**Hand-over after the customer visit: crop-spraying drone, 10 litres**

The customer sprays rice under contract, flies its own machines and repairs them itself. Its fields are small, wet and reached along narrow banks. It wants an electric crop-spraying multicopter, flown from the ground. We would build 200 a year.

What they need:

- Carry 10 litres (10 kg) of spray and treat a strip about 4 m wide from 2 to 3 m up.
- Hover for 12 minutes with a full tank. Their chargers are for 44.4 V lithium packs, and their field generator suits a hover draw of 3,100 W.
- Take off from a bank 2.0 m wide, so nothing may reach beyond 2.0 m in either direction, turning rotors included.
- Travel in a van bay 800 x 800 mm and 1,000 mm high. One person gets it ready to fly or to travel, by hand and without tools.
- Weigh no more than 20 kg with battery and empty tank, since two people carry it over ditches.
- Survive level touchdowns at 1 m/s with a full tank. Pilots are seasonal and landings are hard.
- Hold its heading within 5 degrees while spraying, so that the strips meet.
- Change the battery without tools between flights. Change a blade, a motor or a whole arm at the field edge with hand tools and no soldering. Today a broken arm costs them a day.
- Work in its own spray mist and be rinsed down every evening. Farm chemicals must not reach the electronics.

They have no preference for layout, materials or suppliers.

**Design reasoning**

## What has to be lifted

I budget 15.8 kg with battery and empty tank, so 25.8 kg full. The pieces as drawn add up to about 18.4 kg, an estimate until one is weighed, so I also check at 28.4 kg. Four rotors of 140 N full thrust give 560 N, which is 2.2 times the weight at 25.8 kg and 2.0 times at 28.4 kg.

The load cases are full thrust on one arm, a level touchdown with a full tank, and rough hands on the folded machine.

## Choices inside 2 metres and a van bay

| Question | Taken | Rejected, and why |
|---|---|---|
| Rotors | Four of 762 mm on a 1,400 mm diagonal, tips 228 mm apart | Six within 2 m reach about 630 mm each. Ideal hover power is the same 1.9 kW, but there are half as many arms, motors and controllers again to repair. Six could land after losing a motor; four cannot. |
| Packing | Arms fold down beside the legs | Fixed arms stay over 1,080 mm wide. Arms folded level are 425 mm long, but the next hinge is 389 mm away, so the motor lands on it. |
| Tank and battery | Tank below the frame, battery above | Side by side, their centres lie about 229 mm apart, and emptying the tank shifts the trim by about 6 N m. |
| Nozzles | Four on a separate boom | Under the motors they span only 990 mm, and every arm change opens a hose. |

## Rotors: 3 N m in hover

Ideal hover power per rotor is 63^1.5 / √(2 x 1.2 x 0.456) = 480 W. At 62% overall efficiency, four draw 3.1 kW, or 70 A. At an assumed 2,500 rpm, torque is at most 775 W / 262 rad/s = 3.0 N m. The direct-drive motor gives 3.5 N m continuously and 6.5 at peak. At 28.4 kg hover takes 3.0 x 28.4/25.8 = 3.3 N m, so the motor's heat must be measured on the stand.

The blades pivot, so they can be laid back along the folded arm. At 3,900 rpm each pulls 0.07 kg x 0.15 m x 408² = 1.75 kN on its pivot, shared by a hub below and a cap above.

## Thrust holds the arms open

Each arm swings on an 8 mm pin below its tube. Thrust presses it up against a bridge in the root, so the knurled lock screw only has to hold it on the ground. The moment is 140 N x 425 mm = 60 N m. At the middle of the bridge, 24.5 mm from the pin, that is 2.4 kN.

The carbon tube, 35 x 31 mm, sees 50 N m at the socket's mouth: 50,000 / 1,619 mm³ = 31 MPa. Its first mode is estimated near 55 Hz, between rotor speed in hover and blade passing. That needs a tap test.

Two squeezed O-rings brake the fold with about 1.6 N m. Folded, the motor mount hangs 503 - 425 - 46 = 32 mm above the floor, which limits the arm's length.

## Legs, tank and boom

Each side stands on one bent tube that forms two legs and a skid. Bars between the legs carry the tank by its funnel flanks. Eight screws from below, five sealed plugs and a cable clip release the frame; with its suction hose undone, the tank then lifts out.

The boom rises 14.5 degrees from its pivot. The machine can tip about 20 degrees about a skid before an outer nozzle touches; with a level boom it would be 6. Friction washers hold about 4.5 N m, against roughly 0.8 N m from the boom's weight.

A bought 60 W diaphragm pump feeds a flow meter, a tee and both boom halves. The hoses are 12 x 9 mm before the pump and 8 x 5.5 mm after it.

## Pieces, materials and processes

At 200 to 1,600 pieces a year, jigs and machining fixtures pay, but casting dies do not.

| Pieces | Material | Process | What it asks of the shape |
|---|---|---|---|
| Leg frames, yokes | 6061-T6 tube | bent soft, welded, aged | bends of three diameters or more |
| Side bars, cross bars, rails | 6061-T6 tube | sawn, coped, welded | vent holes |
| Frame plates, leg lugs, hub caps | 6061-T6 | laser | flat outlines |
| Panels, trays, hasps | 5052-H32 | laser, brake | one gauge per piece |
| Roots, sockets, mounts and their covers, hubs, boom brackets and saddles, nozzle holders | 6061-T6 | milled | corner radii for the cutter |
| Boom knuckles | 7075-T6 | turned, milled | round stock |
| Pins, lock screws, blade sleeves | stainless 303 | turned | round |
| Spacers | 6061-T6 | turned | round |
| Damper plate, key washers | stainless 304 | laser | flat outlines |
| Tank | HDPE | rotational moulding | even wall, large radii |
| Tank necks, caps | HDPE, PP | turned | round |
| Dome | ASA | vacuum forming | 4 degrees of draft |
| Seals, pads | foam | die cut | flat |
| Circuit boards | FR4 | etched, soldered, varnished | flat |

Bought: motors, controllers, blades, carbon tubes, battery, pump, nozzles, sensors, hoses and fasteners.

## 283 amps and a compass

The 16 Ah pack feeds a power board through a keyed plug on the outside, which is the isolator. Full thrust takes 283 A in bursts, against a 300 A fuse. Two power leads and a signal lead run inside each arm, with a loop in the frame that pays out as it folds. The arms have no fuses of their own, because a blown one would drop the machine.

The compass hangs under the pump tray, 466 mm from the battery's middle. Treating the pack as a 0.5 A m² loop gives 0.2 x 0.5 / 0.466³ = 1.0 µT. The leads add about 1.1. Against a level earth field of 35 µT that is 3.4 degrees.

Foam closes the electronics bay at dome, panel ends and arm roots, and the floor has weep holes. Two 12 mm notches in the dome's rim, where the 8.5 mm battery leads pass, are still open and need split grommets.

## Building it and opening it again

1. Weld and age the landing gear, check its welds for hardness and coat it; fit the pump tray.
2. Set in the tank; lower the frame floor with its roots onto the legs and screw it on.
3. Fit the boards, then pin in the finished arms and plug in their leads.
4. Close the top; add battery, dome, booms, hoses, propellers and, last, the battery's plug.

For a new battery, two thumb screws free the dome, and two straps and a plug free the pack. For a blade, six screws come out of the hub. For a motor, four cover screws give access to its plug and its four screws, and four more free the propeller. An arm's leads plug in under the top plate, so an arm change means taking off dome, battery and tray and 36 screws.

## Check against the brief

| Target | Verdict |
|---|---|
| 10 litres | Met: about 11 below the filler |
| 4 m strip | To be tested: rotor wash decides it |
| 3,100 W in hover | Missed at 28.4 kg: 3,100 x (28.4/25.8)^1.5 = 3.58 kW. Rotors must grow to 914 mm: 3.58 x 762/914 = 2.985 kW, and 990 + 914 = 1,904 mm across. The 4% in hand rests on the assumed 62% efficiency and shrinks with the added weight, so one such rotor must first be measured on a stand. Motors and arm tubes must change with them: hover at 29.1 kg, the most that 3,100 W would lift, takes 3.0 x 29.1/25.8 x 914/762 = 4.1 N m, and the blades pass at 83 x (762/914)² = 58 Hz, falling through the arm's 55 as the tank empties |
| 12 minutes, full tank | Missed: 710 Wh / 3.58 kW = 11.9 minutes to a flat pack. At 2.985 kW, 710 - 597 = 113 Wh would remain, less what heavier rotors and motors take |
| 44.4 V | Met |
| 2.0 m open | Met: about 1,790 x 1,750 mm as drawn, and 1,904 mm each way with the larger rotors |
| 800 x 800 x 1,000 mm packed, no tools | Met: about 640 x 640 x 850 mm |
| 20 kg | Not shown until weighed: the 18.4 kg as drawn is an estimate, with 8% in hand. Larger rotors and motors and stronger yokes have 1.6 kg left, but only 0.7 kg before hover passes 3,100 W: 28.4 x (3.1/2.985)^(2/3) = 29.1 kg |
| 1 m/s touchdown | To be tested. With a 1.5 mm wall the leg frames would stand about 1 m/s at 25.8 kg, so a little less at 28.4 kg. Their 18 mm tube therefore has a 2.5 mm wall: it stores (18⁴ - 13⁴)/(18⁴ - 15⁴) = 1.4 times the energy, against 30/25.8 = 1.2 for the 30 kg that the brief allows, and costs about 0.4 kg. That gives √(1.4 x 25.8/28.4) = 1.1 m/s by estimate, but only 0.8 if the welds are not fully aged. A hardness check rejects poorly aged welds before the drop test |
| Heading within 5 degrees | Open: the currents alone give 3.4 at 70 A and 4.0 at 28.4 kg, with an assumed pack loop. That leaves 1.0 for the compass's own error and the steering's; to be measured tied down. If it is not enough, the compass must hang farther from pack and leads |
| Battery without tools | Met |
| Blade, motor, arm with hand tools | Met for blade and motor. The arm needs no soldering either, but is slow: its change must be timed at a field edge, and if it still costs much of a day, the plugs must move out to the arm roots |
| Mist and rinsing | To be tested, once the dome's notches have their grommets |
| 200 a year | The processes suit it; machine hours for 30 milled pieces each, boom knuckles included, or 6,000 a year, are still to be worked out |

Weak spots, all of them still open:

- A lost motor brings the machine down. The flight program must fence it into the field and its take-off bank, at no more than 4 m up and 5 m/s, and stop the other rotors at once. If these still push sideways at full thrust for 0.6 s, they add 420 N / 18.4 kg x 0.6 s = 14 m/s, and after a fall of 0.9 s the machine lands 0.6 x 12 + 0.9 x 19 = 24 m on. If they push 50 degrees upward instead, it gains only 8.8 m/s sideways but stays up for another 1.6 s, and lands 0.6 x 9.4 + 1.6 x 13.8 = 28 m on. Everyone, the pilot included, must stand 35 m outside the fence, which leaves room for the machine's own reach and the satellites' error. The 0.6 s must be measured tied down before the first flight.
- In full-thrust bursts the heading error may reach 13.5 degrees; the gyroscopes must carry it for those seconds. The flight program must set the compass aside meanwhile, and this has to be proved before release.
- Pushing the tip of a folded boom against its stop may yield the yoke's ends from about 35 N, by estimate. Rough hands push harder, so the yoke needs a stronger tube or gussets at its ends. The first gear so changed gets a push test.
- The tank has no baffle, and about 0.1 litre stays below the outlet. If flights with a half-full tank show that sloshing upsets the machine, a baffle must go in; the customer must be asked whether the remainder may be tipped out by hand.

The model that follows still has the small rotors, with their present motors and arm tubes, the weak yokes and the open notches, and the fence is unwritten. Without the fence in its program nothing flies; without the fence, the larger rotors, the stronger yokes, the dome's grommets and the proof that the heading holds through full-thrust bursts, nothing is released for sale.

design.py (build123d, millimetres) builds the pieces and their assembly, and ends with product, the parts list, where each made piece names the folder of its shop programs. Its other words: bodies: what moves as one, the first standing still; joins: how the copies of a body hold; joints: a tree, each at 0 in the pose drawn; stops: copies that meet at the end of a range; cables: drawn only; order: each copy with the way it comes from, and how far; show: about six seconds of the product at work; carries: the load of its use; yearly: how many are made in a year; spec: the ratings, loads, sizes and flows of such a product; drives: what moves each axis; tools: tool points with their payload; balances: it walks, flies, swims or balances. Part 1 of 4:

FILE: design.py
"""Four-rotor crop sprayer of the 10 litre class. The status lamp faces -y, the boom lies along x."""

import functools
import math

from build123d import *


# ---------------------------------------------------------------- layout
ROTOR_R, ARM_Z = 700, 529
ARMS = (45, 135, 225, 315)
PROP_ANGLES = (0, 70, 45, -25)
HANDS = (1, -1, 1, -1)  # 1: anticlockwise from above
SIDES = (0, 180)
CLEAR = {3: 3.4, 4: 4.5, 5: 5.5}
PITCH = {3: 0.5, 4: 0.7, 5: 0.8, 6: 1, 8: 1.25}  # screws in tapped metal go in with medium-strength thread locker
CLINCH_HOLE = 4.2
LEAD_IN, FOAM_R = 0.4, 0.5

# ---------------------------------------------------------------- arm fold; x from the hinge, z from the tube's axis
FOLD_R, PIN_Z, PIN_D, FOLD = 275, -26, 8, 90  # the arms fold down and hang beside the legs
ROOT_IN, ROOT_OUT, ROOT_BOTTOM, ROOT_TOP = -70, 39, -35, 34
ROOT_W, ROOT_GAP, BRIDGE, BRIDGE_RELIEF, BRIDGE_START, BRIDGE_SKIN = 59, 43, 9, -30, 10, 3
ROOT_KNEE, ROOT_CHIN = 8, -8
ROOT_SCREW_X, ROOT_SCREW_Y = (-63, -31), 25.5
ROOT_SCREWS = [(x, s * ROOT_SCREW_Y) for x in ROOT_SCREW_X for s in (1, -1)]
ROOT_FLOOR, ROOT_WELL, ROOT_BOSS, FORK_R, FORK_L = -12, -15, 24, 8.5, 100  # fork, cable way and the leg's boss
# the web between a cheek's two pockets carries the seal of the panel's end
CHEEK_POCKETS = [[(-67, -20), (-53, -20), (-53, 19), (-67, 19)],
                 [(-45, -20), (-24, -20), (-24, -31), (-12, -31), (-12, -15), (22, -15), (34, -3), (34, 29), (-22, 29), (-22, 19), (-45, 19)]]
CHEEK_DEPTH, CHEEK_R = 5.5, 3.2
LOCK_X, LOCK_D, LOCK_LIFT, LOCK_NECK, KNOB_D, KNOB_H = 28, 8, 2, 6.2, 22, 7
LOCK_RING, RING_SEAT = (8, 2.5), (13, 1)  # an O-ring in a seat under the knob keeps it from shaking loose
LOCK_THREAD, LOCK_Z = BRIDGE - RING_SEAT[1], ROOT_TOP - RING_SEAT[1]
POINT_ANGLE, POINT_L, SEAT_OFF, SEAT_PILOT = 60, 4, 0.3, (2.5, 5.9)
SOCKET_W, SOCKET_BLOCK, SOCKET_END, SOCKET_TIP, KEEL_R, KEEL_END = 40.8, 41, 68, 38, 10, 18
SOCKET_WAIST, SOCKET_RIB, SOCKET_NECK = 10, 16, 0.7
SOCKET_TOP, SOCKET_SEAT, SOCKET_SCREW_X, SOCKET_SCREW_Z = ROOT_TOP - BRIDGE, 6, 15, -21
BUSH_D, BUSH_L, BUSH_FLANGE, BUSH_RIM, BUSH_PRESS = 10, 8.5, 1, 13, 0.04
BRAKE_RING = (BUSH_RIM, 1.5)  # an O-ring round each bush, squeezed between socket and fork, brakes the fold with about 1.6 N m
PIN_HEAD, CLIP_GROOVE, CLIP_T = 2, 6, 0.7
# carbon tube of this section puts the arm's first mode near 55 Hz, between the rotor's 34 to 45 turns a second in hover and its blades' passing
TUBE_D, TUBE_WALL, TUBE_BORE, TUBE_HOLE, TUBE_SHORT, CABLE_BORE = 35, 2, 35.2, 4.2, 0.5, 30
LEAD_D, SIGNAL_D, LEAD_LANE, SIGNAL_LANE, GUARD_T = 6, 3, (8.5, -3), (6, 6), 5  # an arm's sleeved leads, and their places in y and z

# ---------------------------------------------------------------- motor mount and rotor; x from the rotor's axis
POT_D, POT_WALL, POT_BOTTOM, POT_TOP, POT_DECK = 92, 1.6, -20.5, 24, 3
NECK_D, NECK_END, NECK_ROUND, NECK_SEAT, NECK_SCREW_X = 41, -100, -66, -48, -57
LUG_END, LUG_Y, LUG_H, SLIT, SAW_D, SAW_Y, SAW_X = -73, 31.5, 16, 1.5, 50, 40, -82
CLAMP_SCREWS = [(-93, 26), (-80, 26)]
MOTOR_PCD, MOTOR_PILOT, MOTOR_D, MOTOR_H, SHAFT_D = 40, 28, 92, 47, 12  # the face of an 8120 motor: 4 x M4 round its pilot
PHASE_X, PHASE_PITCH, PHASE_SLOT, PHASE_PLUG, PHASE_AT = 29, 4.5, (24, 10), (18, 7), (2, -9)  # the motor's leads and their plug pass a slot in the deck
COVER_PCD, COVER_BOSS, COVER_T, FIN_H, FIN_FIELD, FIN_GAP, FIN_PITCH, FIN_COUNT = 82, 4, 1.5, 4, 70, 4, 6, 11
ESC_SIZE, ESC_SCREWS = (64, 40, 15), [(0, 15), (0, -15)]  # speed controller inside the mount
HUB_PCD, HUB_PILOT, HUB_W, HUB_BASE, HUB_CAP, HUB_BLOCK = 25, 10, 32, 8, 3, 31.6
PROP_D, BLADE_PIVOT, BLADE_ROOT, BLADE_T, BLADE_FOLD = 762, 30, 28, 8, 90  # blades that fold
PROP_PITCH, THRUST_T = 254, 1
SLEEVE_D, SLEEVE_BORE, SLEEVE_EDGE, BLADE_SCREW, WAVE_GAP = 8, 5.1, 0.3, 5, 0.9  # each blade swings on a steel sleeve, braked by a DIN 137 A washer of 0.5 sheet
# from the pivot, chord, thickness, share of the full twist
BLADE_ROWS = [(19, 27, 7.4, 0), (28, 29, 7.4, 0.08), (42, 46, 6.6, 0.55), (58, 63, 5.8, 0.92), (76, 71, 5.2, 1), (105, 72, 4.6, 1), (145, 67, 4, 1),
              (190, 59, 3.4, 1), (235, 50, 2.9, 1), (280, 41, 2.4, 1), (315, 33, 2, 1), (338, 26, 1.7, 1), (PROP_D / 2 - BLADE_PIVOT, 16, 1.3, 1)]
HUB_GAP = BLADE_T + 2 * THRUST_T + WAVE_GAP
TUBE_START = SOCKET_SEAT + TUBE_SHORT
TUBE_L = ROTOR_R - FOLD_R + NECK_SEAT - TUBE_SHORT - TUBE_START
TUBE_HOLES = (SOCKET_SCREW_X - TUBE_START, ROTOR_R - FOLD_R + NECK_SCREW_X - TUBE_START)

# ---------------------------------------------------------------- centre frame
FRAME_HALF, PLATE = 185, 1.5
FLOOR_Z, DECK_Z = ARM_Z + ROOT_BOTTOM, ARM_Z + ROOT_TOP
FRAME_H, BELLY_Z, TOP_Z = DECK_Z - FLOOR_Z, FLOOR_Z - PLATE, DECK_Z + PLATE
TOP_EAR, LOW_EAR = FOLD_R - 11, FOLD_R - 24
PANEL_T, PANEL_HALF, PANEL_FLANGE, PANEL_SCREW_IN = 1, 137, 16, 9
LOW_SCREW_X, TOP_SCREW_X = (-115, 0, 115), (-115, -38, 38, 115)
LEAD_X, LEAD_IN_Y, LEAD_HOLE, LEAD_NOTCH = 80, 12, 14, 19  # the plugs pass these holes, and a split grommet follows
WEEP_HOLE, WEEP_PITCH = 3, 240  # the floor drains over the tank, out of the spray
LAMP_Z, LAMP_D, LAMP_HOLE, CATCH_Z = 515, 40, 16.5, 549
MAIN_X, MAIN_Z, MAIN_BODY, MAIN_SCREW_X, STOP_X = -85, 524, (30, 16), 21, 32  # battery socket and stop button, along the far panel
ANTENNA_X, ANTENNA_Z, ANTENNA_HOLE = 55, 508, 6.2  # an antenna hangs below the frame from each side panel
SPACER_D, SPACERS = 8, [(x, y) for x in (78, -78) for y in (52, -52)]  # posts under the battery
POWER_AT, POWER_SIZE, POWER_T, POWER_HOLES = (0, 118), (140, 76), 2, [(x, y) for x in (64, -64) for y in (20, -32)]  # boards
STANDOFF_H, BOARD_R, DRIVER_HOLE, MAIN_HOLE, PLUG_HOLE, PUMP_HOLE, PUMP_PINS = 8, 4, 7, 8.2, 5.8, 1.8, (-3.5, 0, 3.5)
ARM_PLUGS = [(56, -12, 90), (-56, -12, 90), (-28, -31, 180), (28, -31, 180)]  # x, y and turn of the XT90 sockets, whose poles are 10.9 apart
PLUG_PITCH, PLUG_H, PUMP_PLUG, LINK_PLUGS = 10.9, 28, (-46, 30), {"LINK": (7, -32), "AUX": (-7, -32)}
MAIN_PITCH, MAIN_D, TERMINALS, TERMINAL_H = 14, 8.5, [(-12, 26), (12, 7)], 7  # the 6 AWG leads end in ring lugs on two M6 terminals
CONTROL_SIZE, CONTROL_T, CONTROL_HOLES = (84, 68), 1.6, [(x, y) for x in (37, -37) for y in (29, -29)]
# board and steel plate weigh 105 g, and ride on four mounts of 0.35 N/mm at 18 Hz
DAMPER_H, WEIGHT_T, WEIGHT_GAP = 18, 1.5, 4
# the control board's sockets along its edges
PORTS = {"ESC1": (21, 29), "ESC2": (-21, 29), "ESC3": (-21, -29), "ESC4": (21, -29), "LINK": (7, 29), "AUX": (-7, 29), "GPS": (7, -29), "RADIO": (37, -16),
         "LAMP": (-7, -29), "RADAR": (-37, -16), "FLOW": (-37, 0), "LEVEL": (-37, 16), "STOP": (37, 16), "COMPASS": (37, 0)}
BATTERY, BATTERY_PAD, STRAP_X, STRAP_W, STRAP_T = (200, 150, 68), 8, 48, 20, 1.5  # battery under the dome
TRAY_T, TRAY_LIP, TRAY_R, TRAY_PLAY, TRAY_TAB, DECK_WINDOW, CUSHION, CUSHION_HOLE = 1.5, 22, 1.5, 1, 24, (128, 124), (28, 142), 10
DECK_HOLE, POST_X, RADIO_AT = (0, -116), 17, (92, -8)  # two posts lift the satellite receiver to see the sky over the battery

# ---------------------------------------------------------------- dome
DOME_X, DOME_Y, DOME_H, DOME_CORNER, DOME_EDGE, DOME_TAPER, DOME_WALL = 292, 304, 142, 100, 64, 4, 1.4
SEAL_T, SEAL_W, SEAL_SQUEEZE = 5, 8, 1.8  # foam under the dome, at the panels' ends and in the roots keeps spray out of the bay; its boards are varnished
DOME_Z = TOP_Z + SEAL_T - SEAL_SQUEEZE
DOME_LIFT, DOME_SCREW_UP, HASP_SCREW_X = 100, 24, 7  # the dome lifts off; a second hasp on the far side
DOME_NOTCH_X, DOME_NOTCH, DOME_NOTCH_UP = (26, 42), 12, 4  # the battery's leads leave under the far rim, and are plugged in last, from outside
HASP_T, HASP_W, HASP_UP, HASP_LEDGE, HASP_DOWN, HASP_GAP, HASP_PLAY = 1.5, 26, 31, 7, 540, 1.3, 0.3
# a thumb screw's collar locks the hasp's eye; four turns out, the slot passes its shank, and it stays in its nut by its locking patch
HASP_EYE, HASP_SLOT, CATCH_HOLE, CATCH_FLANGE, CATCH_NUT_L, CATCH_L = 8.4, 4.6, 6, 0.8, 8, 12

# ---------------------------------------------------------------- tank
TANK_X, TANK_Y, TANK_TOP, TANK_WAIST, TANK_FLOOR, TANK_EDGE, TANK_WALL = 170, 154, 486, 347, 282, 12, 3
TANK_CORNER = 305  # x + y on the corner faces, which the legs guide
SUMP_X, SUMP_FRONT, SUMP_BACK = 36, -64, -28
BULGE_W, BULGE_EDGE, BULGE_FRONT, BULGE_TOP, BULGE_FOOT = 116, 10, -180, 484, 356
BAND_W, BAND_FRONT, BAND_H = 270, -166, 22
SPOUT_END, SPOUT_TOP, FILLER_Y = 272, 424, 226  # filler on the far side, with 11 litres below it
TANK_BLEND, RIB_Y, RIB_R, RIB_DEPTH = 3, (-70, 70), 30, 5  # two shallow ribs stiffen the top and drain to the flanks
VENT_FLAT, VENT_DEPTH = 22, 6  # the breather stands in a channel in the middle of the top, which stays dry at any tilt of flight
DRAIN_UP, LEVEL_UP = 40, 40
TANK_HOLE, LEVEL_HOLE = 50, 14
FLANGE_D, FLANGE_T, THREAD_D, THREAD_PITCH, THREAD_L, RELIEF_D, RELIEF_L, THROAT_D = 66, 3, 60, 2, 16, 57, 4, 43
STRAINER_RIM, STRAINER_T = 47, 2
CAP_D, CAP_H, CAP_TOP, CAP_PORT, GASKET_T, GASKET_SQUEEZE = 76, 25, 9, 16, 3, 1  # M60x2 thread, M16x1.5 port and a gasket of closed-cell polyethylene foam
PAD_SIZE, PAD_T, PAD_X, PAD_R = (18, 230), 10, 147, 4

# ---------------------------------------------------------------- landing gear
LEG_D, LEG_WALL, LEG_BEND, LEG_AT, LEG_IN = 18, 2.5, 54, 160, 20
KNEE_Z, SPLAY, RAKE, ARCH, ARCH_BEND = 348, 9.5, 27.5, 6, 900
# two screws from below hold each leg by a welded lug; with them out, the frame lifts off and the tank after it
LEG_LUG_T, LEG_LUG_EDGE, LEG_LUG_BACK, LEG_LUG_NECK, LEG_LUG_HOLE = 3, 5.5, -54, 13, 5
RUBBER_T, SHOE_TURN, SHOE_L = 4, 30, 20  # a rubber shoe on each foot
BUMPER_FROM, BUMPER_L = 15, 25  # a folded arm lies against a rubber bumper on the yoke
BAR_D, BAR_WALL, CROSS_WALL, RAIL_D, RAIL_WALL, RAIL_X = 16, 1.2, 1.5, 12, 1.2, 56
CROSS_BAR_Z, VENT, COPE_SHORT = 200, 3, 3
YOKE_TOP, YOKE_Z, YOKE_FLAT, YOKE_WALL, YOKE_BEND = 220, 102, 70, 2, 48  # a bent yoke on each side carries the boom, clear of the folded motors
RAIL_CLIP_Y, RAIL_CLIP_EAR, LEAD_CLIP_Z = (-152, 152), 14, 290
SHELF, SHELF_Y, SHELF_T, SHELF_LIP = (136, 380), -25, 1, 10
SHELF_Z = CROSS_BAR_Z - RAIL_D / 2 - SHELF_T
SHELF_WINDOWS = [(0, 112, 44, 80), (0, 38, 90, 50), (0, -68, 90, 50)]
PUMP_Y, PUMP_DROP, PUMP_FEET, PUMP_PORT_Y = 92, 28, [(x, y) for x in (32, -32) for y in (-5, 45)], -42  # the places of pump, meter and radar
METER_AT, METER_DROP, METER_SCREWS = (-8, -15), 22, [(0, 13), (0, -13)]
RADAR_Y, RADAR_SIZE, RADAR_SCREWS = -130, (70, 54, 24), [(28, 0), (-28, 0)]
# the compass hangs under the tray's near end, far from battery, power leads and pump; two pegs let it sit one way round only
COMPASS_Y, COMPASS_SIZE, COMPASS_SCREWS, COMPASS_THREAD = -195, (44, 30, 16), [(15, 0), (-15, 0)], 9
PEG_D, PEG_H, PEG_Y = 3, 2, 9

# ---------------------------------------------------------------- boom; x along it from its pivot
BOOM_RISE, BOOM_D, BOOM_WALL, BOOM_BORE, BOOM_HOLE, BOOM_END = 14.5, 14, 1, 14.2, 3.2, 712
BOOM_PIVOT, BOOM_STOP, BOOM_BOLT = 32, 10.15, 8  # the booms fold upward
SHELF_SLOPE, DOWEL_D, DOWEL_L, DOWEL_IN, DOWEL_HOLE = BOOM_RISE + 0.3, 4, 10, 6, 4.2  # a boom lies on its bracket's shelf, and a dowel clocks the bracket on the yoke
KEY_T, SPRING_H = 1.5, 1  # a keyed washer and a disc spring keep the wing nut's setting through a fold
BRACKET_HALF, BRACKET_Y, BRACKET_LUG, SADDLE_H, SADDLE_GAP, SADDLE_SCREW, SADDLE_SCREW_X = 24, (-8, 14), 13, 15, 1, 5, 16
KNUCKLE, TONGUE, KNUCKLE_NECK, KNUCKLE_SEAT, KNUCKLE_END, KNUCKLE_SCREW_X = 20, 8, 28, 32, 60, 42
NOZZLES, NOZZLE_Y, HOLDER_L, HOLDER_H, HOLDER_BACK, HOLDER_FRONT, NOZZLE_THREAD = (112, 700), -19, 18, 22, 15, -28, 12
HOLDER_BORE, HOLDER_SCREW_Y = 14.1, 11
HOSE_CLIPS, HOSE_D, SUCTION_D = (250, 410, 570), 8, 12
# screw fittings for polyurethane tube 8 x 5.5 and 12 x 9: the spigot, its bore, the thread and the union nut's flats
TAILS, TAIL_L, TAIL_THREAD = {HOSE_D: (6, 4.5, 10, 12), SUCTION_D: (9.5, 7.5, 14, 17)}, 6, 5


def sin(degrees):
    return math.sin(math.radians(degrees))


def cos(degrees):
    return math.cos(math.radians(degrees))


def tan(degrees):
    return math.tan(math.radians(degrees))


def ring(diameter, count=4, start=45):
    return [(diameter / 2 * cos(start + k * 360 / count), diameter / 2 * sin(start + k * 360 / count)) for k in range(count)]


def facing(origin, way, x=None):
    """A place whose z points that way."""
    return Location(Plane(origin, x_dir=x, z_dir=way))


def spot(place, *xyz):
    return (place * Pos(*xyz)).position


def way_of(place, *xyz):
    return spot(place, *xyz) - place.position


UP = (Align.CENTER, Align.CENTER, Align.MIN)
DOWN = (Align.CENTER, Align.CENTER, Align.MAX)
FLIP = Rot(180, 0, 0)


def rod(diameter, low, high, at=Plane.XY):
    """A round body on that plane's z, from low to high."""
    return Solid.make_cylinder(diameter / 2, high - low, at.offset(low))


def spun(points, at=Plane.XY):
    """The body of a half section of (radius, height) about that plane's z."""
    face = Face(Wire.make_polygon([at.from_local_coords((r, 0, z)) for r, z in points]))
    return Solid.revolve(face, 360, Axis(at.origin, at.z_dir))


def into(origin, way):
    return Plane(origin, z_dir=way)


def bore(origin, way, diameter, depth, lead=0):
    """The room of a flat-bottomed hole, with a lead-in chamfer at its mouth."""
    r = diameter / 2
    return spun([(0, 0), (r + lead, 0), *([(r, lead)] if lead else []), (r, depth), (0, depth)], into(origin, way))


def tap_depths(size, thread):
    """How deep the tap and the drill's full diameter go for that much thread."""
    return thread, thread + 2 * PITCH[size]


def tapped(origin, way, size, thread):
    """The room of a blind tapped hole, with its drill point."""
    core, (_, drilled) = (size - PITCH[size]) / 2, tap_depths(size, thread)
    return spun([(0, 0), (size / 2, 0), (size / 2, thread), (core, thread), (core, drilled), (0, drilled + core / tan(70))], into(origin, way))


def cut(*rooms):
    add(list(rooms), mode=Mode.SUBTRACT)


# ---------------------------------------------------------------- worked-out places
LEG_X = LEG_AT * math.sqrt(2) - FOLD_R
LEG_TOP = FLOOR_Z + LEG_IN
LEG_DOWN = Vector(sin(SPLAY), 0, -cos(SPLAY))
LEG_WAY = LEG_DOWN * cos(RAKE) + Vector(0, sin(RAKE), 0)
FOOT_TURN = 90 + RAKE + ARCH


def on_leg(z):
    """The far right leg's axis at that height."""
    return Vector(LEG_AT, LEG_AT, KNEE_Z) + LEG_WAY * ((z - KNEE_Z) / LEG_WAY.Z)


FOOT_CORNER = on_leg(RUBBER_T + LEG_D / 2 + cos(SPLAY) * LEG_BEND * (1 - cos(ARCH) - tan(FOOT_TURN / 2) * sin(ARCH)))
SKID_PEAK = Vector(FOOT_CORNER.X, 0, FOOT_CORNER.Z) - LEG_DOWN * FOOT_CORNER.Y * tan(ARCH)
CORE_X, CORE_Y, CORE_FLOOR = TANK_X - TANK_EDGE, TANK_Y - TANK_EDGE, TANK_FLOOR + TANK_EDGE


def slope(low, high):
    """Along and outward on a funnel face between two points of the tank's core."""
    along = (Vector(high) - Vector(low)).normalized()
    return along, (along * along.Z - Vector(0, 0, 1)).normalized()


def on_funnel(low, high, up):
    along, out = slope(low, high)
    return facing(Vector(low) + along * up + out * TANK_EDGE, out, (1, 0, 0))


DRAIN = on_funnel((0, SUMP_FRONT, CORE_FLOOR), (0, -CORE_Y, TANK_WAIST), DRAIN_UP)
LEVEL = on_funnel((0, SUMP_BACK, CORE_FLOOR), (0, CORE_Y, TANK_WAIST), LEVEL_UP)
FILLER, TANK_VENT = Pos(0, FILLER_Y, SPOUT_TOP), Pos(0, 0, TANK_TOP - VENT_DEPTH)
CRADLE = slope((SUMP_X, 0, CORE_FLOOR), (CORE_X, 0, TANK_WAIST))[1]
# the side bars stand where the funnel's flanks lie on them
SIDE_BAR_Z = KNEE_Z + LEG_WAY.Z * (TANK_EDGE + BAR_D / 2 - CRADLE.dot(Vector(LEG_AT - CORE_X, 0, KNEE_Z - TANK_WAIST))) / CRADLE.dot(LEG_WAY)
DOME_LEAN = Pos(0, -DOME_Y / 2, DOME_Z) * Rot(-DOME_TAPER, 0, 0)  # the dome's near wall: z up it, y into it
HASP_SCREWS = [Rot(0, 0, a) * DOME_LEAN * Pos(s * HASP_SCREW_X, 0, DOME_SCREW_UP) * Rot(90, 0, 0) for a in SIDES for s in (1, -1)]
FACES, SADDLE_Y = (0, 90, 180, 270), sum(BRACKET_Y) / 2
INNER_HOLES, OUTER_HOLES = ([tuple(spot(Rot(0, 0, a), FOLD_R + x, s * ROOT_SCREW_Y, 0))[:2] for a in ARMS for s in (1, -1)] for x in ROOT_SCREW_X)
PLATE_ROOT_HOLES = INNER_HOLES + OUTER_HOLES
LOW_HOLES, TOP_HOLES = ([tuple(spot(Rot(0, 0, a), x, PANEL_SCREW_IN - FRAME_HALF, 0))[:2] for a in FACES for x in row] for row in (LOW_SCREW_X, TOP_SCREW_X))
LEAD_HOLES = [tuple(spot(Rot(0, 0, a), LEAD_X, LEAD_IN_Y - FRAME_HALF, 0))[:2] for a in (180, 270)]
POWER_POSTS = [(POWER_AT[0] + x, POWER_AT[1] + y) for x, y in POWER_HOLES]
POSTS = [(DECK_HOLE[0] + s * POST_X, DECK_HOLE[1]) for s in (1, -1)]
STRAP_SLOTS = [(a * STRAP_X, b * (BATTERY[1] + STRAP_T) / 2) for a in (1, -1) for b in (1, -1)]
RAIL_SCREWS = [(s * (RAIL_X - RAIL_CLIP_EAR), y) for s in (1, -1) for y in RAIL_CLIP_Y]
PUMP_SCREWS = [(x, PUMP_Y + y) for x, y in PUMP_FEET]
SENSOR_SCREWS = [(METER_AT[0] + x, METER_AT[1] + y) for x, y in METER_SCREWS] + [(x, RADAR_Y + y) for x, y in RADAR_SCREWS] + [(x, COMPASS_Y + y) for x, y in COMPASS_SCREWS]
PEG_HOLES = [(x, COMPASS_Y + PEG_Y) for x, _ in COMPASS_SCREWS]


# ================================================================ centre frame
def plate_outline(ear, panel_holes):
    with BuildSketch(mode=Mode.PRIVATE) as outline:
        Rectangle(2 * FRAME_HALF, 2 * FRAME_HALF)
        chamfer(outline.vertices(), ROOT_W / math.sqrt(2))
        for a in ARMS[:2]:
            RectangleRounded(2 * ear, ROOT_W, 3, rotation=a)
        with Locations(*PLATE_ROOT_HOLES, *SPACERS):
            Circle(CLEAR[4] / 2, mode=Mode.SUBTRACT)
        with Locations(*panel_holes):
            Circle(CLEAR[3] / 2, mode=Mode.SUBTRACT)
    return outline.sketch


def make_bottom_plate():
    with BuildPart() as plate:
        with BuildSketch():
            add(plate_outline(LOW_EAR, LOW_HOLES))
            with GridLocations(2 * LEG_AT, 2 * LEG_AT, 2, 2):
                Circle(LEG_D / 2 + 1, mode=Mode.SUBTRACT)
            with Locations(*LEAD_HOLES):
                Circle(LEAD_HOLE / 2, mode=Mode.SUBTRACT)
            with GridLocations(WEEP_PITCH, WEEP_PITCH, 2, 2):
                Circle(WEEP_HOLE / 2, mode=Mode.SUBTRACT)
            with Locations(*POWER_POSTS):
                Circle(CLINCH_HOLE / 2, mode=Mode.SUBTRACT)
            with Locations(*CONTROL_HOLES):
                Circle(CLEAR[3] / 2, mode=Mode.SUBTRACT)
        extrude(amount=PLATE)
    return plate.part


def make_top_plate():
    with BuildPart() as plate:
        with BuildSketch():
            add(plate_outline(TOP_EAR, TOP_HOLES))
            RectangleRounded(*DECK_WINDOW, 12, mode=Mode.SUBTRACT)
            with Locations(*STRAP_SLOTS):
                SlotOverall(STRAP_W + 6, 4, mode=Mode.SUBTRACT)
            with Locations(*POSTS):
                Circle(CLEAR[4] / 2, mode=Mode.SUBTRACT)
            with Locations(DECK_HOLE):
                Circle(LEAD_HOLE / 2, mode=Mode.SUBTRACT)
            with Locations(*POWER_POSTS):
                Circle(DRIVER_HOLE / 2, mode=Mode.SUBTRACT)
        extrude(amount=PLATE)
    return plate.part


def channel(width, leg, thickness, radius):
    """The section of a bent channel: its back lies on y = 0, its legs rise."""
    with BuildSketch(mode=Mode.PRIVATE) as section:
        with Locations((0, leg)):
            RectangleRounded(width, 2 * leg, radius + thickness)
            RectangleRounded(width - 2 * thickness, 2 * (leg - thickness), radius, mode=Mode.SUBTRACT)
        Rectangle(width, leg, align=(Align.CENTER, Align.MIN), mode=Mode.INTERSECT)
    return section.sketch


def panel(holes, windows=()):
    """A side of the frame, its outer face on y = 0, with mitred flanges. Holes are (x, z, diameter), windows (x, z, wide, high)."""
    with BuildPart() as side:
        with BuildSketch(Plane((0, 0, 0), x_dir=(0, 0, -1), z_dir=(1, 0, 0))):
            add(channel(FRAME_H, PANEL_FLANGE, PANEL_T, PANEL_T))
        extrude(amount=PANEL_HALF, both=True)
        bend, tip = 2 * PANEL_T, PANEL_HALF - PANEL_FLANGE + 2 * PANEL_T
        with BuildSketch():
            Polygon((-PANEL_HALF, 0), (PANEL_HALF, 0), (PANEL_HALF, bend), (tip, PANEL_FLANGE), (-tip, PANEL_FLANGE), (-PANEL_HALF, bend), align=None)
        extrude(amount=FRAME_H, both=True, mode=Mode.INTERSECT)
        for up, row in ((-1, LOW_SCREW_X), (1, TOP_SCREW_X)):
            cut(*[bore((x, PANEL_SCREW_IN, up * FRAME_H / 2), (0, 0, -up), CLINCH_HOLE, PANEL_T) for x in row])
        # a notch round the grommet lets the panel come off with the leads in place
        with BuildSketch(Plane.XY.offset(-FRAME_H / 2)):
            with Locations((LEAD_X, LEAD_IN_Y + PANEL_FLANGE / 2)):
                SlotCenterToCenter(PANEL_FLANGE, LEAD_NOTCH, rotation=90)
        extrude(amount=PANEL_T, mode=Mode.SUBTRACT)
        with BuildSketch(Plane.XZ.shift_origin((0, 0, -FLOOR_Z - FRAME_H / 2))):
            for x, z, diameter in holes:
                with Locations((x, z)):
                    Circle(diameter / 2)
            for x, z, wide, high in windows:
                with Locations((x, z)):
                    RectangleRounded(wide, high, WINDOW_R)
        extrude(amount=-PANEL_T, mode=Mode.SUBTRACT)
    return side.part


SIDE_HOLES, LAMP_HOLES = [(ANTENNA_X, ANTENNA_Z, ANTENNA_HOLE)], [(0, LAMP_Z, LAMP_HOLE), (0, CATCH_Z, CATCH_HOLE)]
REAR_HOLES = [(0, CATCH_Z, CATCH_HOLE), (STOP_X, MAIN_Z, LAMP_HOLE), *[(MAIN_X + s * MAIN_SCREW_X, MAIN_Z, CLEAR[3]) for s in (1, -1)]]
REAR_WINDOWS, WINDOW_R = [(MAIN_X, MAIN_Z, MAIN_BODY[0] + 0.6, MAIN_BODY[1] + 0.6)], 2


def make_side_panel():
    return panel(SIDE_HOLES)


def make_rear_panel():
    return panel(REAR_HOLES, REAR_WINDOWS)


def make_lamp_panel():
    return panel(LAMP_HOLES)


def make_corner_seal():
    with BuildPart() as seal:
        with BuildSketch():
            RectangleRounded(SEAL_W, FRAME_H, FOAM_R)
        extrude(amount=SEAL_T)
    return seal.part


GUARD_SIZE = (ROOT_GAP, ROOT_TOP - ROOT_FLOOR)
GUARD_Z = (ROOT_TOP + ROOT_FLOOR) / 2
GUARD_HOLES = [*[(s * LEAD_LANE[0], LEAD_LANE[1] - GUARD_Z, LEAD_D + 0.5) for s in (1, -1)], (SIGNAL_LANE[0], SIGNAL_LANE[1] - GUARD_Z, SIGNAL_D + 0.5)]


def make_splash_guard():
    """It shuts a root's cable way round the arm's leads."""
    # a knife slit from each hole to the edge lets the leads in, and closes again
    with BuildPart() as guard:
        with BuildSketch():
            RectangleRounded(*GUARD_SIZE, FOAM_R)
            for x, y, diameter in GUARD_HOLES:
                with Locations((x, y)):
                    Circle(diameter / 2, mode=Mode.SUBTRACT)
        extrude(amount=GUARD_T)
    return guard.part


SPACER_THREAD = 12


def make_spacer():
    with BuildPart() as spacer:
        Cylinder(SPACER_D / 2, FRAME_H, align=UP)
        chamfer(spacer.edges().filter_by(GeomType.CIRCLE), LEAD_IN)
        cut(tapped((0, 0, 0), (0, 0, 1), 4, SPACER_THREAD), tapped((0, 0, FRAME_H), (0, 0, -1), 4, SPACER_THREAD))
    return spacer.part


TRAY_X, TRAY_Y = BATTERY[0] + 2 * (TRAY_T + TRAY_PLAY), BATTERY[1] + 2 * (TRAY_PLAY - TRAY_R)
TRAY_TAB_X = SPACERS[0][0] - 2


def make_battery_tray():
    """Two lips and four tabs stop the battery on every side; the straps pass its edges."""
    with BuildPart() as tray:
        with BuildSketch(Plane.XZ):
            add(channel(TRAY_X, TRAY_LIP, TRAY_T, TRAY_R))
        extrude(amount=TRAY_Y / 2, both=True)
        for s in (1, -1):
            with BuildSketch(Plane.YZ.offset(s * TRAY_TAB_X)):
                add(channel(TRAY_Y + 2 * (TRAY_R + TRAY_T), TRAY_LIP, TRAY_T, TRAY_R))
            extrude(amount=TRAY_TAB / 2, both=True)
        with BuildSketch():
            RectangleRounded(*DECK_WINDOW, 12)
            with Locations(*SPACERS):
                Circle(CLEAR[4] / 2)
        extrude(amount=TRAY_T, mode=Mode.SUBTRACT)
    return tray.part


def make_battery_pad():
    with BuildPart() as pad:
        with BuildSketch():
            RectangleRounded(*CUSHION, PAD_R)
            with GridLocations(1, 2 * SPACERS[0][1], 1, 2):
                Circle(CUSHION_HOLE / 2, mode=Mode.SUBTRACT)
        extrude(amount=BATTERY_PAD)
    return pad.part


def board(size, thickness, *holes):
    with BuildPart() as flat:
        with BuildSketch():
            RectangleRounded(*size, BOARD_R)
            for diameter, places in holes:
                with Locations(*places):
                    Circle(diameter / 2, mode=Mode.SUBTRACT)
        extrude(amount=thickness)
    return flat.part


def make_power_board():
    poles = [tuple(spot(Pos(x, y) * Rot(0, 0, turn), s * PLUG_PITCH / 2, 0, 0))[:2] for x, y, turn in ARM_PLUGS for s in (1, -1)]
    return board(POWER_SIZE, POWER_T, (3.2, POWER_HOLES), (MAIN_HOLE, TERMINALS), (PLUG_HOLE, poles), (PUMP_HOLE, [(PUMP_PLUG[0] + x, PUMP_PLUG[1]) for x in PUMP_PINS]))


def make_control_board():
    return board(CONTROL_SIZE, CONTROL_T, (3.2, CONTROL_HOLES))


def make_damper_plate():
    return board(CONTROL_SIZE, WEIGHT_T, (CLEAR[3], CONTROL_HOLES))


# ================================================================ dome
@functools.cache
def dome_body(wall, below=0):
    """The dome's outside, or with a wall the room inside it."""
    grow = 2 * (below * tan(DOME_TAPER) - wall / cos(DOME_TAPER))
    with BuildPart(mode=Mode.PRIVATE) as body:
        with BuildSketch(Plane.XY.offset(-below)):
            RectangleRounded(DOME_X + grow, DOME_Y + grow, DOME_CORNER + grow / 2)
        extrude(amount=DOME_H + below - wall, taper=DOME_TAPER)
        fillet(body.edges().group_by(Axis.Z)[-1], DOME_EDGE - wall)
    return body.part


DOME_HOLES = [Pos(0, 0, -DOME_Z) * place for place in HASP_SCREWS]
DOME_NOTCHES = [Pos(x, DOME_Y / 2, DOME_NOTCH_UP) * Rot(-90, 0, 0) for x in DOME_NOTCH_X]


def make_dome():
    with BuildPart() as dome:
        add(dome_body(0))
        cut(dome_body(DOME_WALL, 2))
        cut(*[rod(CLEAR[3], -5, 2, Plane(place)) for place in DOME_HOLES], *[rod(DOME_NOTCH, -5, 2, Plane(place)) for place in DOME_NOTCHES])
    return dome.part


SEAL_EDGES = [(DOME_X + grow, DOME_Y + grow, DOME_CORNER + grow / 2) for grow in (SEAL_W - DOME_WALL, -SEAL_W - DOME_WALL)]


def make_dome_seal():
    with BuildPart() as seal:
        with BuildSketch():
            RectangleRounded(*SEAL_EDGES[0])
            RectangleRounded(*SEAL_EDGES[1], mode=Mode.SUBTRACT)
        extrude(amount=SEAL_T)
    return seal.part


HASP_FACE = CATCH_FLANGE + HASP_PLAY


def hasp_line():
    """The middle of the hasp's strip in y and z, from the frame's near top edge: down the dome, over the ledge, down the panel."""
    top = spot(DOME_LEAN, 0, -HASP_GAP - HASP_T / 2, HASP_UP) - Vector(0, -FRAME_HALF, TOP_Z)
    foot = -HASP_FACE - HASP_T / 2
    return [(top.Y, top.Z), (top.Y - (top.Z - HASP_LEDGE) * tan(DOME_TAPER), HASP_LEDGE), (foot, HASP_LEDGE), (foot, HASP_DOWN - TOP_Z)]


def make_hasp():
    home = Pos(0, FRAME_HALF, -TOP_Z)
    with BuildPart() as hasp:
        with BuildSketch(Plane.YZ):
            with BuildLine():
                FilletPolyline(*hasp_line(), radius=1.5 * HASP_T)
            trace(line_width=HASP_T)
        extrude(amount=HASP_W / 2, both=True)
        cut(*[rod(CLEAR[3], -1, 3, Plane(home * place)) for place in HASP_SCREWS[:2]])
        with BuildSketch(Plane.XZ.offset(HASP_FACE)):
            with Locations((0, CATCH_Z - TOP_Z)):
                Circle(HASP_EYE / 2)
                Rectangle(HASP_SLOT, HASP_W, align=(Align.CENTER, Align.MAX))
        extrude(amount=HASP_T, mode=Mode.SUBTRACT)
    return hasp.part


# ================================================================ arms
ROOT_THREAD, LEG_BORE = 10.5, 18.2


def make_arm_root():
    side = ROOT_W / 2
    with BuildPart() as root:
        with BuildSketch(Plane.XZ) as outline:
            Polygon((ROOT_IN, ROOT_BOTTOM), (ROOT_KNEE, ROOT_BOTTOM), (ROOT_OUT, ROOT_CHIN), (ROOT_OUT, ROOT_TOP), (ROOT_IN, ROOT_TOP), align=None)
            fillet([v for v in outline.vertices() if v.X > 0 and v.Y < 0], 16)
        extrude(amount=side, both=True)
        # the cable way over the leg's boss, and the fork under the bridge
        with BuildSketch(Plane.XY.offset(ROOT_FLOOR)):
            with Locations((ROOT_WELL, 0)):
                RectangleRounded(FORK_L, ROOT_GAP, FORK_R, align=(Align.MAX, Align.CENTER))
        extrude(amount=ROOT_TOP - ROOT_FLOOR, mode=Mode.SUBTRACT)
        with BuildSketch(Plane.XY.offset(ROOT_BOTTOM)):
            with Locations((LEG_X, 0)):
                with GridLocations(FORK_L + ROOT_BOSS, 1, 2, 1):
                    RectangleRounded(FORK_L, ROOT_GAP, FORK_R)
        extrude(amount=SOCKET_TOP - ROOT_BOTTOM, mode=Mode.SUBTRACT)
        with BuildSketch(Plane.XY.offset(SOCKET_TOP)):
            with Locations((BRIDGE_START, 0)):
                RectangleRounded(BRIDGE_START - BRIDGE_RELIEF, ROOT_GAP, FORK_R, align=(Align.MAX, Align.CENTER))
        extrude(amount=BRIDGE - BRIDGE_SKIN, mode=Mode.SUBTRACT)
        for start in (-side, side - CHEEK_DEPTH):
            with BuildSketch(Plane.XZ.offset(start)) as pockets:
                for corners in CHEEK_POCKETS:
                    Polygon(*corners, align=None)
                fillet(pockets.vertices(), CHEEK_R)
            extrude(amount=CHEEK_DEPTH, mode=Mode.SUBTRACT)
        for x, y in ROOT_SCREWS:
            cut(tapped((x, y, ROOT_TOP), (0, 0, -1), 4, ROOT_THREAD), tapped((x, y, ROOT_BOTTOM), (0, 0, 1), 4, ROOT_THREAD))
        cut(bore((LEG_X, 0, ROOT_BOTTOM), (0, 0, 1), LEG_BORE, LEG_IN, LEAD_IN))
        cut(bore((0, -side, PIN_Z), (0, 1, 0), PIN_D, ROOT_W, LEAD_IN))
        cut(bore((LOCK_X, 0, ROOT_TOP), (0, 0, -1), LOCK_D, BRIDGE), bore((LOCK_X, 0, ROOT_TOP), (0, 0, -1), *RING_SEAT))
    return root.part


SEAT_DEPTH = (LOCK_NECK / 2 + SEAT_OFF) / tan(POINT_ANGLE / 2)
KEEL_Z = PIN_Z - KEEL_R


def socket_outline():
    with BuildSketch(mode=Mode.PRIVATE) as outline:
        Polygon((0, KEEL_Z), (KEEL_END, KEEL_Z), (SOCKET_BLOCK, -SOCKET_W / 2 - 2), (SOCKET_BLOCK, SOCKET_TOP), (0, SOCKET_TOP), align=None)
        with Locations((0, PIN_Z)):
            Circle(KEEL_R)
        fillet([v for v in outline.vertices() if abs(v.X) < 0.1 and abs(v.Y - PIN_Z - KEEL_R) < 0.1], 6.5)
    return outline.sketch


def socket_section():
    """Outboard of the pin the socket is a ring with a rib above and below."""
    with BuildSketch(mode=Mode.PRIVATE) as section:
        Circle(SOCKET_W / 2 - 0.4)
        Rectangle(SOCKET_RIB, 100)
        fillet([v for v in section.vertices() if abs(abs(v.X) - SOCKET_RIB / 2) < 0.1 and abs(v.Y) < SOCKET_W], 6.2)
    return section.sketch


def make_arm_socket():
    along = Plane.YZ
    with BuildPart() as socket:
        with BuildSketch(Plane.XZ):
            add(socket_outline())
        extrude(amount=SOCKET_W / 2, both=True)
        with BuildSketch(along.offset(SOCKET_WAIST)):
            Rectangle(2 * SOCKET_W, 90)
            add(socket_section(), mode=Mode.SUBTRACT)
        extrude(amount=SOCKET_BLOCK, mode=Mode.SUBTRACT)
        add(spun([(0, SOCKET_BLOCK), (SOCKET_W / 2 - SOCKET_NECK, SOCKET_BLOCK), (SOCKET_TIP / 2, SOCKET_END), (0, SOCKET_END)], along))
        cut(bore((SOCKET_END, 0, 0), (-1, 0, 0), TUBE_BORE, SOCKET_END - SOCKET_SEAT, LEAD_IN), rod(CABLE_BORE, -KEEL_R, SOCKET_END, along))
        cut(bore((0, -SOCKET_W / 2, PIN_Z), (0, 1, 0), BUSH_D, SOCKET_W))
        seat = (LOCK_X + SEAT_OFF, 0, SOCKET_TOP), (0, 0, -1)
        cut(bore(*seat, *SEAT_PILOT), spun([(0, 0), (LOCK_NECK / 2 + SEAT_OFF, 0), (0, SEAT_DEPTH)], into(*seat)))
        under = (SOCKET_SCREW_X, 0, KEEL_Z)
        cut(bore(under, (0, 0, 1), 8, SOCKET_SCREW_Z - under[2]), bore(under, (0, 0, 1), CLEAR[4], -under[2]), bore((SOCKET_SCREW_X, 0, 0), (0, 0, 1), 4, SOCKET_TOP))
    return socket.part


PIN_SIZE, PIN_L, PIN_HEAD_D = PIN_D - 0.03, ROOT_W + 3.5, 12  # headed pin with a DIN 6799 clip
PIN_GROOVE, PIN_GROOVE_W = ROOT_W + 0.2, CLIP_T + 0.05


def make_hinge_pin():
    r, g, head, end = PIN_SIZE / 2, CLIP_GROOVE / 2, PIN_HEAD_D / 2, PIN_GROOVE + PIN_GROOVE_W
    with BuildPart() as pin:
        add(spun([(0, PIN_HEAD), (head - LEAD_IN, PIN_HEAD), (head, PIN_HEAD - LEAD_IN), (head, 0), (r, 0), (r, -PIN_GROOVE), (g, -PIN_GROOVE), (g, -end), (r, -end), (r, 0.5 - PIN_L), (r - 0.5, -PIN_L), (0, -PIN_L)]))
    return pin.part


def make_lock_screw():
    # a knurled screw whose point bears on the inboard flank of the socket's seat and wedges the arm against the bridge
    knob, neck, point = KNOB_D / 2, LOCK_NECK / 2, -LOCK_THREAD - LOCK_LIFT
    with BuildPart() as screw:
        add(spun([(0, KNOB_H), (knob - 0.6, KNOB_H), (knob, KNOB_H - 0.6), (knob, 0), (neck, 0), (neck, -LOCK_LIFT), (LOCK_D / 2, -LOCK_LIFT), (LOCK_D / 2, point + 0.9),
                  (neck, point), (neck - POINT_L * tan(POINT_ANGLE / 2), point - POINT_L), (0, point - POINT_L)]))
    return screw.part


def make_arm_tube():
    with BuildPart() as tube:
        add(rod(TUBE_D, 0, TUBE_L, Plane.YZ))
        cut(rod(TUBE_D - 2 * TUBE_WALL, 0, TUBE_L, Plane.YZ))
        cut(*[bore((x, 0, TUBE_D), (0, 0, -1), TUBE_HOLE, 2 * TUBE_D) for x in TUBE_HOLES])
    return tube.part


def mount_outline():
    with BuildSketch(mode=Mode.PRIVATE) as outline:
        Circle(POT_D / 2)
        Rectangle(-NECK_END, NECK_D, align=(Align.MAX, Align.CENTER))
        with Locations((NECK_END, 0)):
            Rectangle(LUG_END - NECK_END, LUG_Y, align=(Align.MIN, Align.MIN))
        fillet([v for v in outline.vertices() if abs(abs(v.Y) - NECK_D / 2) < 0.1 and v.X > NECK_END + 1], 6.5)
        fillet([v for v in outline.vertices() if abs(v.Y - LUG_Y) < 0.1], 3)
    return outline.sketch


def neck_outline():
    with BuildSketch(mode=Mode.PRIVATE) as outline:
        Circle(NECK_D / 2)
        Rectangle(LUG_Y, LUG_H, align=(Align.MIN, Align.CENTER))
        fillet([v for v in outline.vertices() if abs(abs(v.Y) - LUG_H / 2) < 0.1 and v.X < LUG_Y - 1], 4.2)
    return outline.sketch


def pot_room():
    with BuildSketch(mode=Mode.PRIVATE) as room:
        Circle(POT_D / 2 - POT_WALL)
        with Locations(*ring(COVER_PCD)):
            Circle(COVER_BOSS, mode=Mode.SUBTRACT)
        fillet([v for v in room.vertices() if abs(math.hypot(v.X, v.Y) - POT_D / 2 + POT_WALL) < 0.01 and abs(v.Y) > 1], 6.5)
    return room.sketch


COVER_THREAD = 8


def make_motor_mount():
    ceiling = POT_TOP - POT_DECK
    with BuildPart() as mount:
        with BuildSketch(Plane.XY.offset(POT_BOTTOM)):
            add(mount_outline())
        extrude(amount=NECK_D)
        add(rod(POT_D, 0, POT_TOP))
        with BuildSketch(Plane.YZ.offset(NECK_END)):
            Rectangle(3 * NECK_D, 3 * NECK_D)
            add(neck_outline(), mode=Mode.SUBTRACT)
        extrude(amount=NECK_ROUND - NECK_END, mode=Mode.SUBTRACT)
        with BuildSketch(Plane.XY.offset(POT_BOTTOM)):
            add(pot_room())
        extrude(amount=ceiling - POT_BOTTOM, mode=Mode.SUBTRACT)
        with BuildSketch(Plane.XY.offset(ceiling)):
            Circle(MOTOR_PILOT / 2 + 0.05)
            with Locations(*ring(MOTOR_PCD)):
                Circle(CLEAR[4] / 2)
            with Locations((PHASE_X, 0)):
                SlotOverall(*PHASE_SLOT)
        extrude(amount=POT_DECK, mode=Mode.SUBTRACT)
        cut(bore((NECK_END, 0, 0), (1, 0, 0), TUBE_BORE, NECK_SEAT - NECK_END, LEAD_IN), bore((NECK_END, 0, 0), (1, 0, 0), CABLE_BORE, -NECK_END - 30))
        with BuildSketch():
            with Locations((SAW_X - 30, SAW_Y)):
                SlotCenterToCenter(60, SAW_D)
        extrude(amount=SLIT / 2, both=True, mode=Mode.SUBTRACT)
        for x, y in CLAMP_SCREWS:
            cut(bore((x, y, 0), (0, 0, 1), CLEAR[4], LUG_H), bore((x, y, 0), (0, 0, -1), 4, LUG_H))
        cut(bore((NECK_SCREW_X, 0, POT_BOTTOM), (0, 0, 1), CLEAR[4], NECK_D))
        cut(*[tapped((x, y, POT_BOTTOM), (0, 0, 1), 3, COVER_THREAD) for x, y in ring(COVER_PCD)])
    return mount.part


FIN_SLOTS = [(k - (FIN_COUNT - 1) / 2) * FIN_PITCH for k in range(FIN_COUNT)]


def make_mount_cover():
    # the controller's heat sink; its fins hang in the propeller's wash
    with BuildPart() as cover:
        Cylinder(POT_D / 2, COVER_T, align=DOWN)
        with BuildSketch(Plane.XY.offset(-COVER_T)):
            Circle(FIN_FIELD / 2)
            with Locations(*[(0, y) for y in FIN_SLOTS]):
                Rectangle(FIN_FIELD, FIN_GAP, mode=Mode.SUBTRACT)
            with Locations(*ESC_SCREWS):
                Circle(4, mode=Mode.SUBTRACT)
        extrude(amount=-FIN_H)
        cut(*[bore((x, y, 0), (0, 0, -1), CLEAR[3], COVER_T) for x, y in ring(COVER_PCD) + ESC_SCREWS])
    return cover.part


def make_prop_hub():
    with BuildPart() as hub:
        with BuildSketch():
            SlotCenterToCenter(2 * BLADE_PIVOT, HUB_W)
        extrude(amount=HUB_BASE)
        Box(HUB_BLOCK, HUB_W, HUB_BASE + HUB_GAP, align=UP)
        cut(bore((0, 0, 0), (0, 0, 1), HUB_PILOT, HUB_BASE + HUB_GAP, LEAD_IN))
        cut(*[bore((x, y, 0), (0, 0, 1), CLEAR[4], HUB_BASE + HUB_GAP) for x, y in ring(HUB_PCD)])
        cut(*[bore((s * BLADE_PIVOT, 0, 0), (0, 0, 1), BLADE_SCREW, HUB_BASE) for s in (1, -1)])
    return hub.part

def make_hub_cap():
    with BuildPart() as cap:
        with BuildSketch():
            SlotCenterToCenter(2 * BLADE_PIVOT, HUB_W)
            with Locations(*ring(HUB_PCD)):
                Circle(CLEAR[4] / 2, mode=Mode.SUBTRACT)
            with GridLocations(2 * BLADE_PIVOT, 1, 2, 1):
                Circle(BLADE_SCREW / 2 + 0.15, mode=Mode.SUBTRACT)
        extrude(amount=HUB_CAP)
    return cap.part


def make_blade_sleeve():
    with BuildPart() as sleeve:
        Cylinder(SLEEVE_D / 2, HUB_GAP, align=UP)
        chamfer(sleeve.edges().filter_by(GeomType.CIRCLE), SLEEVE_EDGE)
        cut(rod(SLEEVE_BORE, 0, HUB_GAP))
    return sleeve.part


def aerofoil(x, chord, thickness, share, hand):
    """A section of a blade; near the root it fills out to the flat shank."""
    twist = share * math.degrees(math.atan(PROP_PITCH / (2 * math.pi * (x + BLADE_PIVOT))))
    points = []
    for k in range(-9, 10):
        t = (1 - cos(abs(k) * 20)) / 2
        wing = 1.3 * math.sqrt(t) * (1 - t) + 0.25 * t / thickness
        shank = 0.5 * (1 - (1.96 * t - 1) ** 4) ** 0.25 if k else 0
        up = math.copysign(thickness * (share * wing + (1 - share) * shank), k) + share * 0.16 * chord * t * (1 - t)
        ahead = chord * (0.5 - 0.13 * share - t)
        points.append(Vector(x, hand * (ahead * cos(twist) - up * sin(twist)), ahead * sin(twist) + up * cos(twist)))
    return Wire([Edge.make_spline(points, parameters=list(range(len(points)))), Edge.make_line(points[-1], points[0])])


def blade(hand):
    with BuildPart() as wing:
        with BuildSketch():
            Circle(BLADE_ROOT / 2)
            Rectangle(BLADE_ROWS[0][0] + 2, BLADE_ROOT, align=(Align.MIN, Align.CENTER))
            Circle(SLEEVE_D / 2 + 0.05, mode=Mode.SUBTRACT)
        extrude(amount=BLADE_T / 2, both=True)
        add(Solid.make_loft([aerofoil(*row, hand) for row in BLADE_ROWS]))
    return wing.part


def make_blade_ccw():
    return blade(1)


def make_blade_cw():
    return blade(-1)


# ================================================================ tank
def swollen(profile, width, edge, wall):
    """A block across the tank with all its edges rounded, from the profile of its core in y and z."""
    with BuildPart(mode=Mode.PRIVATE) as core:
        with BuildSketch(Plane.YZ):
            Polygon(*profile, align=None)
        extrude(amount=width / 2 - edge, both=True)
    return offset(core.part, edge - wall, mode=Mode.PRIVATE)


@functools.cache
def tank_body(wall):
    """The tank's outside, or with a wall the room inside it."""
    top, foot, e = TANK_TOP - TANK_EDGE, BULGE_FOOT + BULGE_EDGE, BULGE_EDGE
    with BuildPart(mode=Mode.PRIVATE) as core:
        with BuildSketch(Plane.XY.offset(top)) as plan:
            Rectangle(2 * CORE_X, 2 * CORE_Y)
            chamfer(plan.vertices(), CORE_X + CORE_Y - TANK_CORNER + TANK_EDGE * math.sqrt(2))
        extrude(amount=CORE_FLOOR - top)
        for view, half, near, far in ((Plane.XZ, CORE_X, -SUMP_X, SUMP_X), (Plane.YZ, CORE_Y, SUMP_FRONT, SUMP_BACK)):
            with BuildSketch(view):
                Polygon((near, CORE_FLOOR), (far, CORE_FLOOR), (half, TANK_WAIST), (half, top), (-half, top), (-half, TANK_WAIST), align=None)
            extrude(amount=TANK_X, both=True, mode=Mode.INTERSECT)
    inside, crown = TANK_Y - 24, TANK_TOP - 2 - e
    lumps = [offset(core.part, TANK_EDGE - wall, mode=Mode.PRIVATE),
             swollen([(BULGE_FRONT + e, BULGE_TOP - e), (BULGE_FRONT + e, foot + 14), (2 - TANK_Y, foot), (-inside, foot), (-inside, BULGE_TOP - e)], BULGE_W, e, wall),
             swollen([(BAND_FRONT + e, crown), (BAND_FRONT + e, crown + 2 * e - BAND_H), (-inside, crown - BAND_H), (-inside, crown)], BAND_W, e, wall),
             swollen([(inside, foot), (TANK_Y - 2, foot), (SPOUT_END - e, SPOUT_TOP - 4 * e), (SPOUT_END - e, SPOUT_TOP - e), (inside, SPOUT_TOP - e)], BULGE_W, e, wall)]
    with BuildPart(mode=Mode.PRIVATE) as body:
        add(lumps)
        seams = [edge for edge in body.edges() if abs(abs(edge.center().Y) - TANK_Y + wall) < 0.01 and abs(edge.center().X) < BULGE_W / 2 and foot - e - 1 < edge.center().Z < SPOUT_TOP + 1]
        fillet(seams, TANK_BLEND + wall)
        cut(*[rod(2 * (RIB_R + wall), -2 * TANK_X, 2 * TANK_X, into((0, y, TANK_TOP + RIB_R - RIB_DEPTH), (1, 0, 0))) for y in RIB_Y])
        with BuildSketch(Plane.YZ):
            with Locations((0, TANK_TOP + RIB_R - VENT_DEPTH)):
                SlotCenterToCenter(VENT_FLAT, 2 * (RIB_R + wall))
        extrude(amount=2 * TANK_X, both=True, mode=Mode.SUBTRACT)
    return body.part


TANK_PORTS = [(FILLER, TANK_HOLE), (DRAIN, TANK_HOLE), (LEVEL, LEVEL_HOLE), (TANK_VENT, LEVEL_HOLE)]


def make_tank():
    with BuildPart() as tank:
        add(tank_body(0))
        cut(tank_body(TANK_WALL))
        cut(*[rod(diameter, -TANK_WALL - 1, 1, Plane(place)) for place, diameter in TANK_PORTS])
    return tank.part


NECK_H = FLANGE_T + THREAD_L
CAP_LIFT = NECK_H + GASKET_T - GASKET_SQUEEZE + CAP_TOP - CAP_H
CAP_ROOM, CAP_RELIEF, SPIGOT_D = CAP_H - CAP_TOP, 4, TANK_HOLE - 0.4


def make_tank_neck():
    """A fitting that is spin-welded into the tank's wall."""
    spigot, throat, thread = SPIGOT_D / 2, THROAT_D / 2, THREAD_D / 2
    with BuildPart() as neck:
        add(spun([(throat, -TANK_WALL), (spigot, -TANK_WALL), (spigot, 0), (FLANGE_D / 2, 0), (FLANGE_D / 2, FLANGE_T), (RELIEF_D / 2, FLANGE_T), (RELIEF_D / 2, FLANGE_T + RELIEF_L),
                  (thread, FLANGE_T + RELIEF_L), (thread, NECK_H - 1.3), (thread - 1.3, NECK_H), (STRAINER_RIM / 2 + 0.2, NECK_H), (STRAINER_RIM / 2 + 0.2, NECK_H - STRAINER_T), (throat, NECK_H - STRAINER_T)]))
    return neck.part


def make_tank_cap():
    """The red filter cap; the same piece shuts the filler."""
    thread, rim = THREAD_D / 2, CAP_D / 2
    with BuildPart() as cap:
        add(spun([(thread + 0.6, 0), (rim, 0), (rim, CAP_H - 5), (rim - 5, CAP_H), (CAP_PORT / 2, CAP_H), (CAP_PORT / 2, CAP_ROOM), (thread + 0.5, CAP_ROOM), (thread + 0.5, CAP_ROOM - CAP_RELIEF),
                  (thread, CAP_ROOM - CAP_RELIEF), (thread, 0.6)]))
    return cap.part


def make_cap_gasket():
    with BuildPart() as gasket:
        add(rod(THREAD_D, 0, GASKET_T))
        cut(rod(THROAT_D, 0, GASKET_T))
    return gasket.part


def make_tank_pad():
    with BuildPart() as pad:
        with BuildSketch():
            RectangleRounded(*PAD_SIZE, PAD_R)
        extrude(amount=PAD_T)
    return pad.part


# ================================================================ landing gear
def leg_corners():
    half = [Vector(LEG_AT, LEG_AT, LEG_TOP), Vector(LEG_AT, LEG_AT, KNEE_Z), FOOT_CORNER]
    return [Vector(p.X, -p.Y, p.Z) for p in half] + [SKID_PEAK] + half[::-1]


LEG_RADII = (LEG_BEND, LEG_BEND, ARCH_BEND, LEG_BEND, LEG_BEND)
YOKE_AT = Vector(on_leg(YOKE_Z).X, 0, YOKE_Z)
YOKE_VENT = into(on_leg(YOKE_TOP), YOKE_AT + Vector(0, YOKE_FLAT, 0) - on_leg(YOKE_TOP))  # the yoke breathes into the leg while it is welded


def bent_tube(corners, radii, diameter, wall):
    start, edges = corners[0], []
    for before, corner, after, radius in zip(corners, corners[1:], corners[2:], radii):
        a, b = (corner - before).normalized(), (after - corner).normalized()
        reach = radius * tan(a.get_angle(b) / 2)
        edges += [Edge.make_line(start, corner - a * reach), Edge.make_tangent_arc(corner - a * reach, a, corner + b * reach)]
        start = corner + b * reach
    path = Wire([*edges, Edge.make_line(start, corners[-1])])
    with BuildPart(mode=Mode.PRIVATE) as tube:
        with BuildSketch(into(corners[0], corners[1] - corners[0])):
            Circle(diameter / 2)
            Circle(diameter / 2 - wall, mode=Mode.SUBTRACT)
        sweep(path=path)
    return tube.part


def make_leg_frame():
    """Two legs and the arched skid between them, bent from one tube."""
    with BuildPart() as frame:
        add(bent_tube(leg_corners(), LEG_RADII, LEG_D, LEG_WALL))
        cut(rod(VENT, 0, LEG_D, YOKE_VENT))
    return frame.part


def make_leg_lug():
    """It is cut short on the inner side, where the tank passes."""
    x, wide = ROOT_SCREW_X[1], ROOT_SCREW_Y + LEG_LUG_EDGE
    half = [(x + LEG_LUG_EDGE, wide), (x - LEG_LUG_EDGE, wide), (LEG_LUG_BACK, LEG_LUG_NECK)]
    with BuildPart() as lug:
        with BuildSketch() as plan:
            Polygon(*half, *[(u, -v) for u, v in half[::-1]], align=None)
            fillet(plan.vertices(), 4)
            with Locations((LEG_X, 0)):
                Circle(LEG_BORE / 2, mode=Mode.SUBTRACT)
            with Locations((x, ROOT_SCREW_Y), (x, -ROOT_SCREW_Y)):
                Circle(LEG_LUG_HOLE / 2, mode=Mode.SUBTRACT)
        extrude(amount=LEG_LUG_T)
    return lug.part
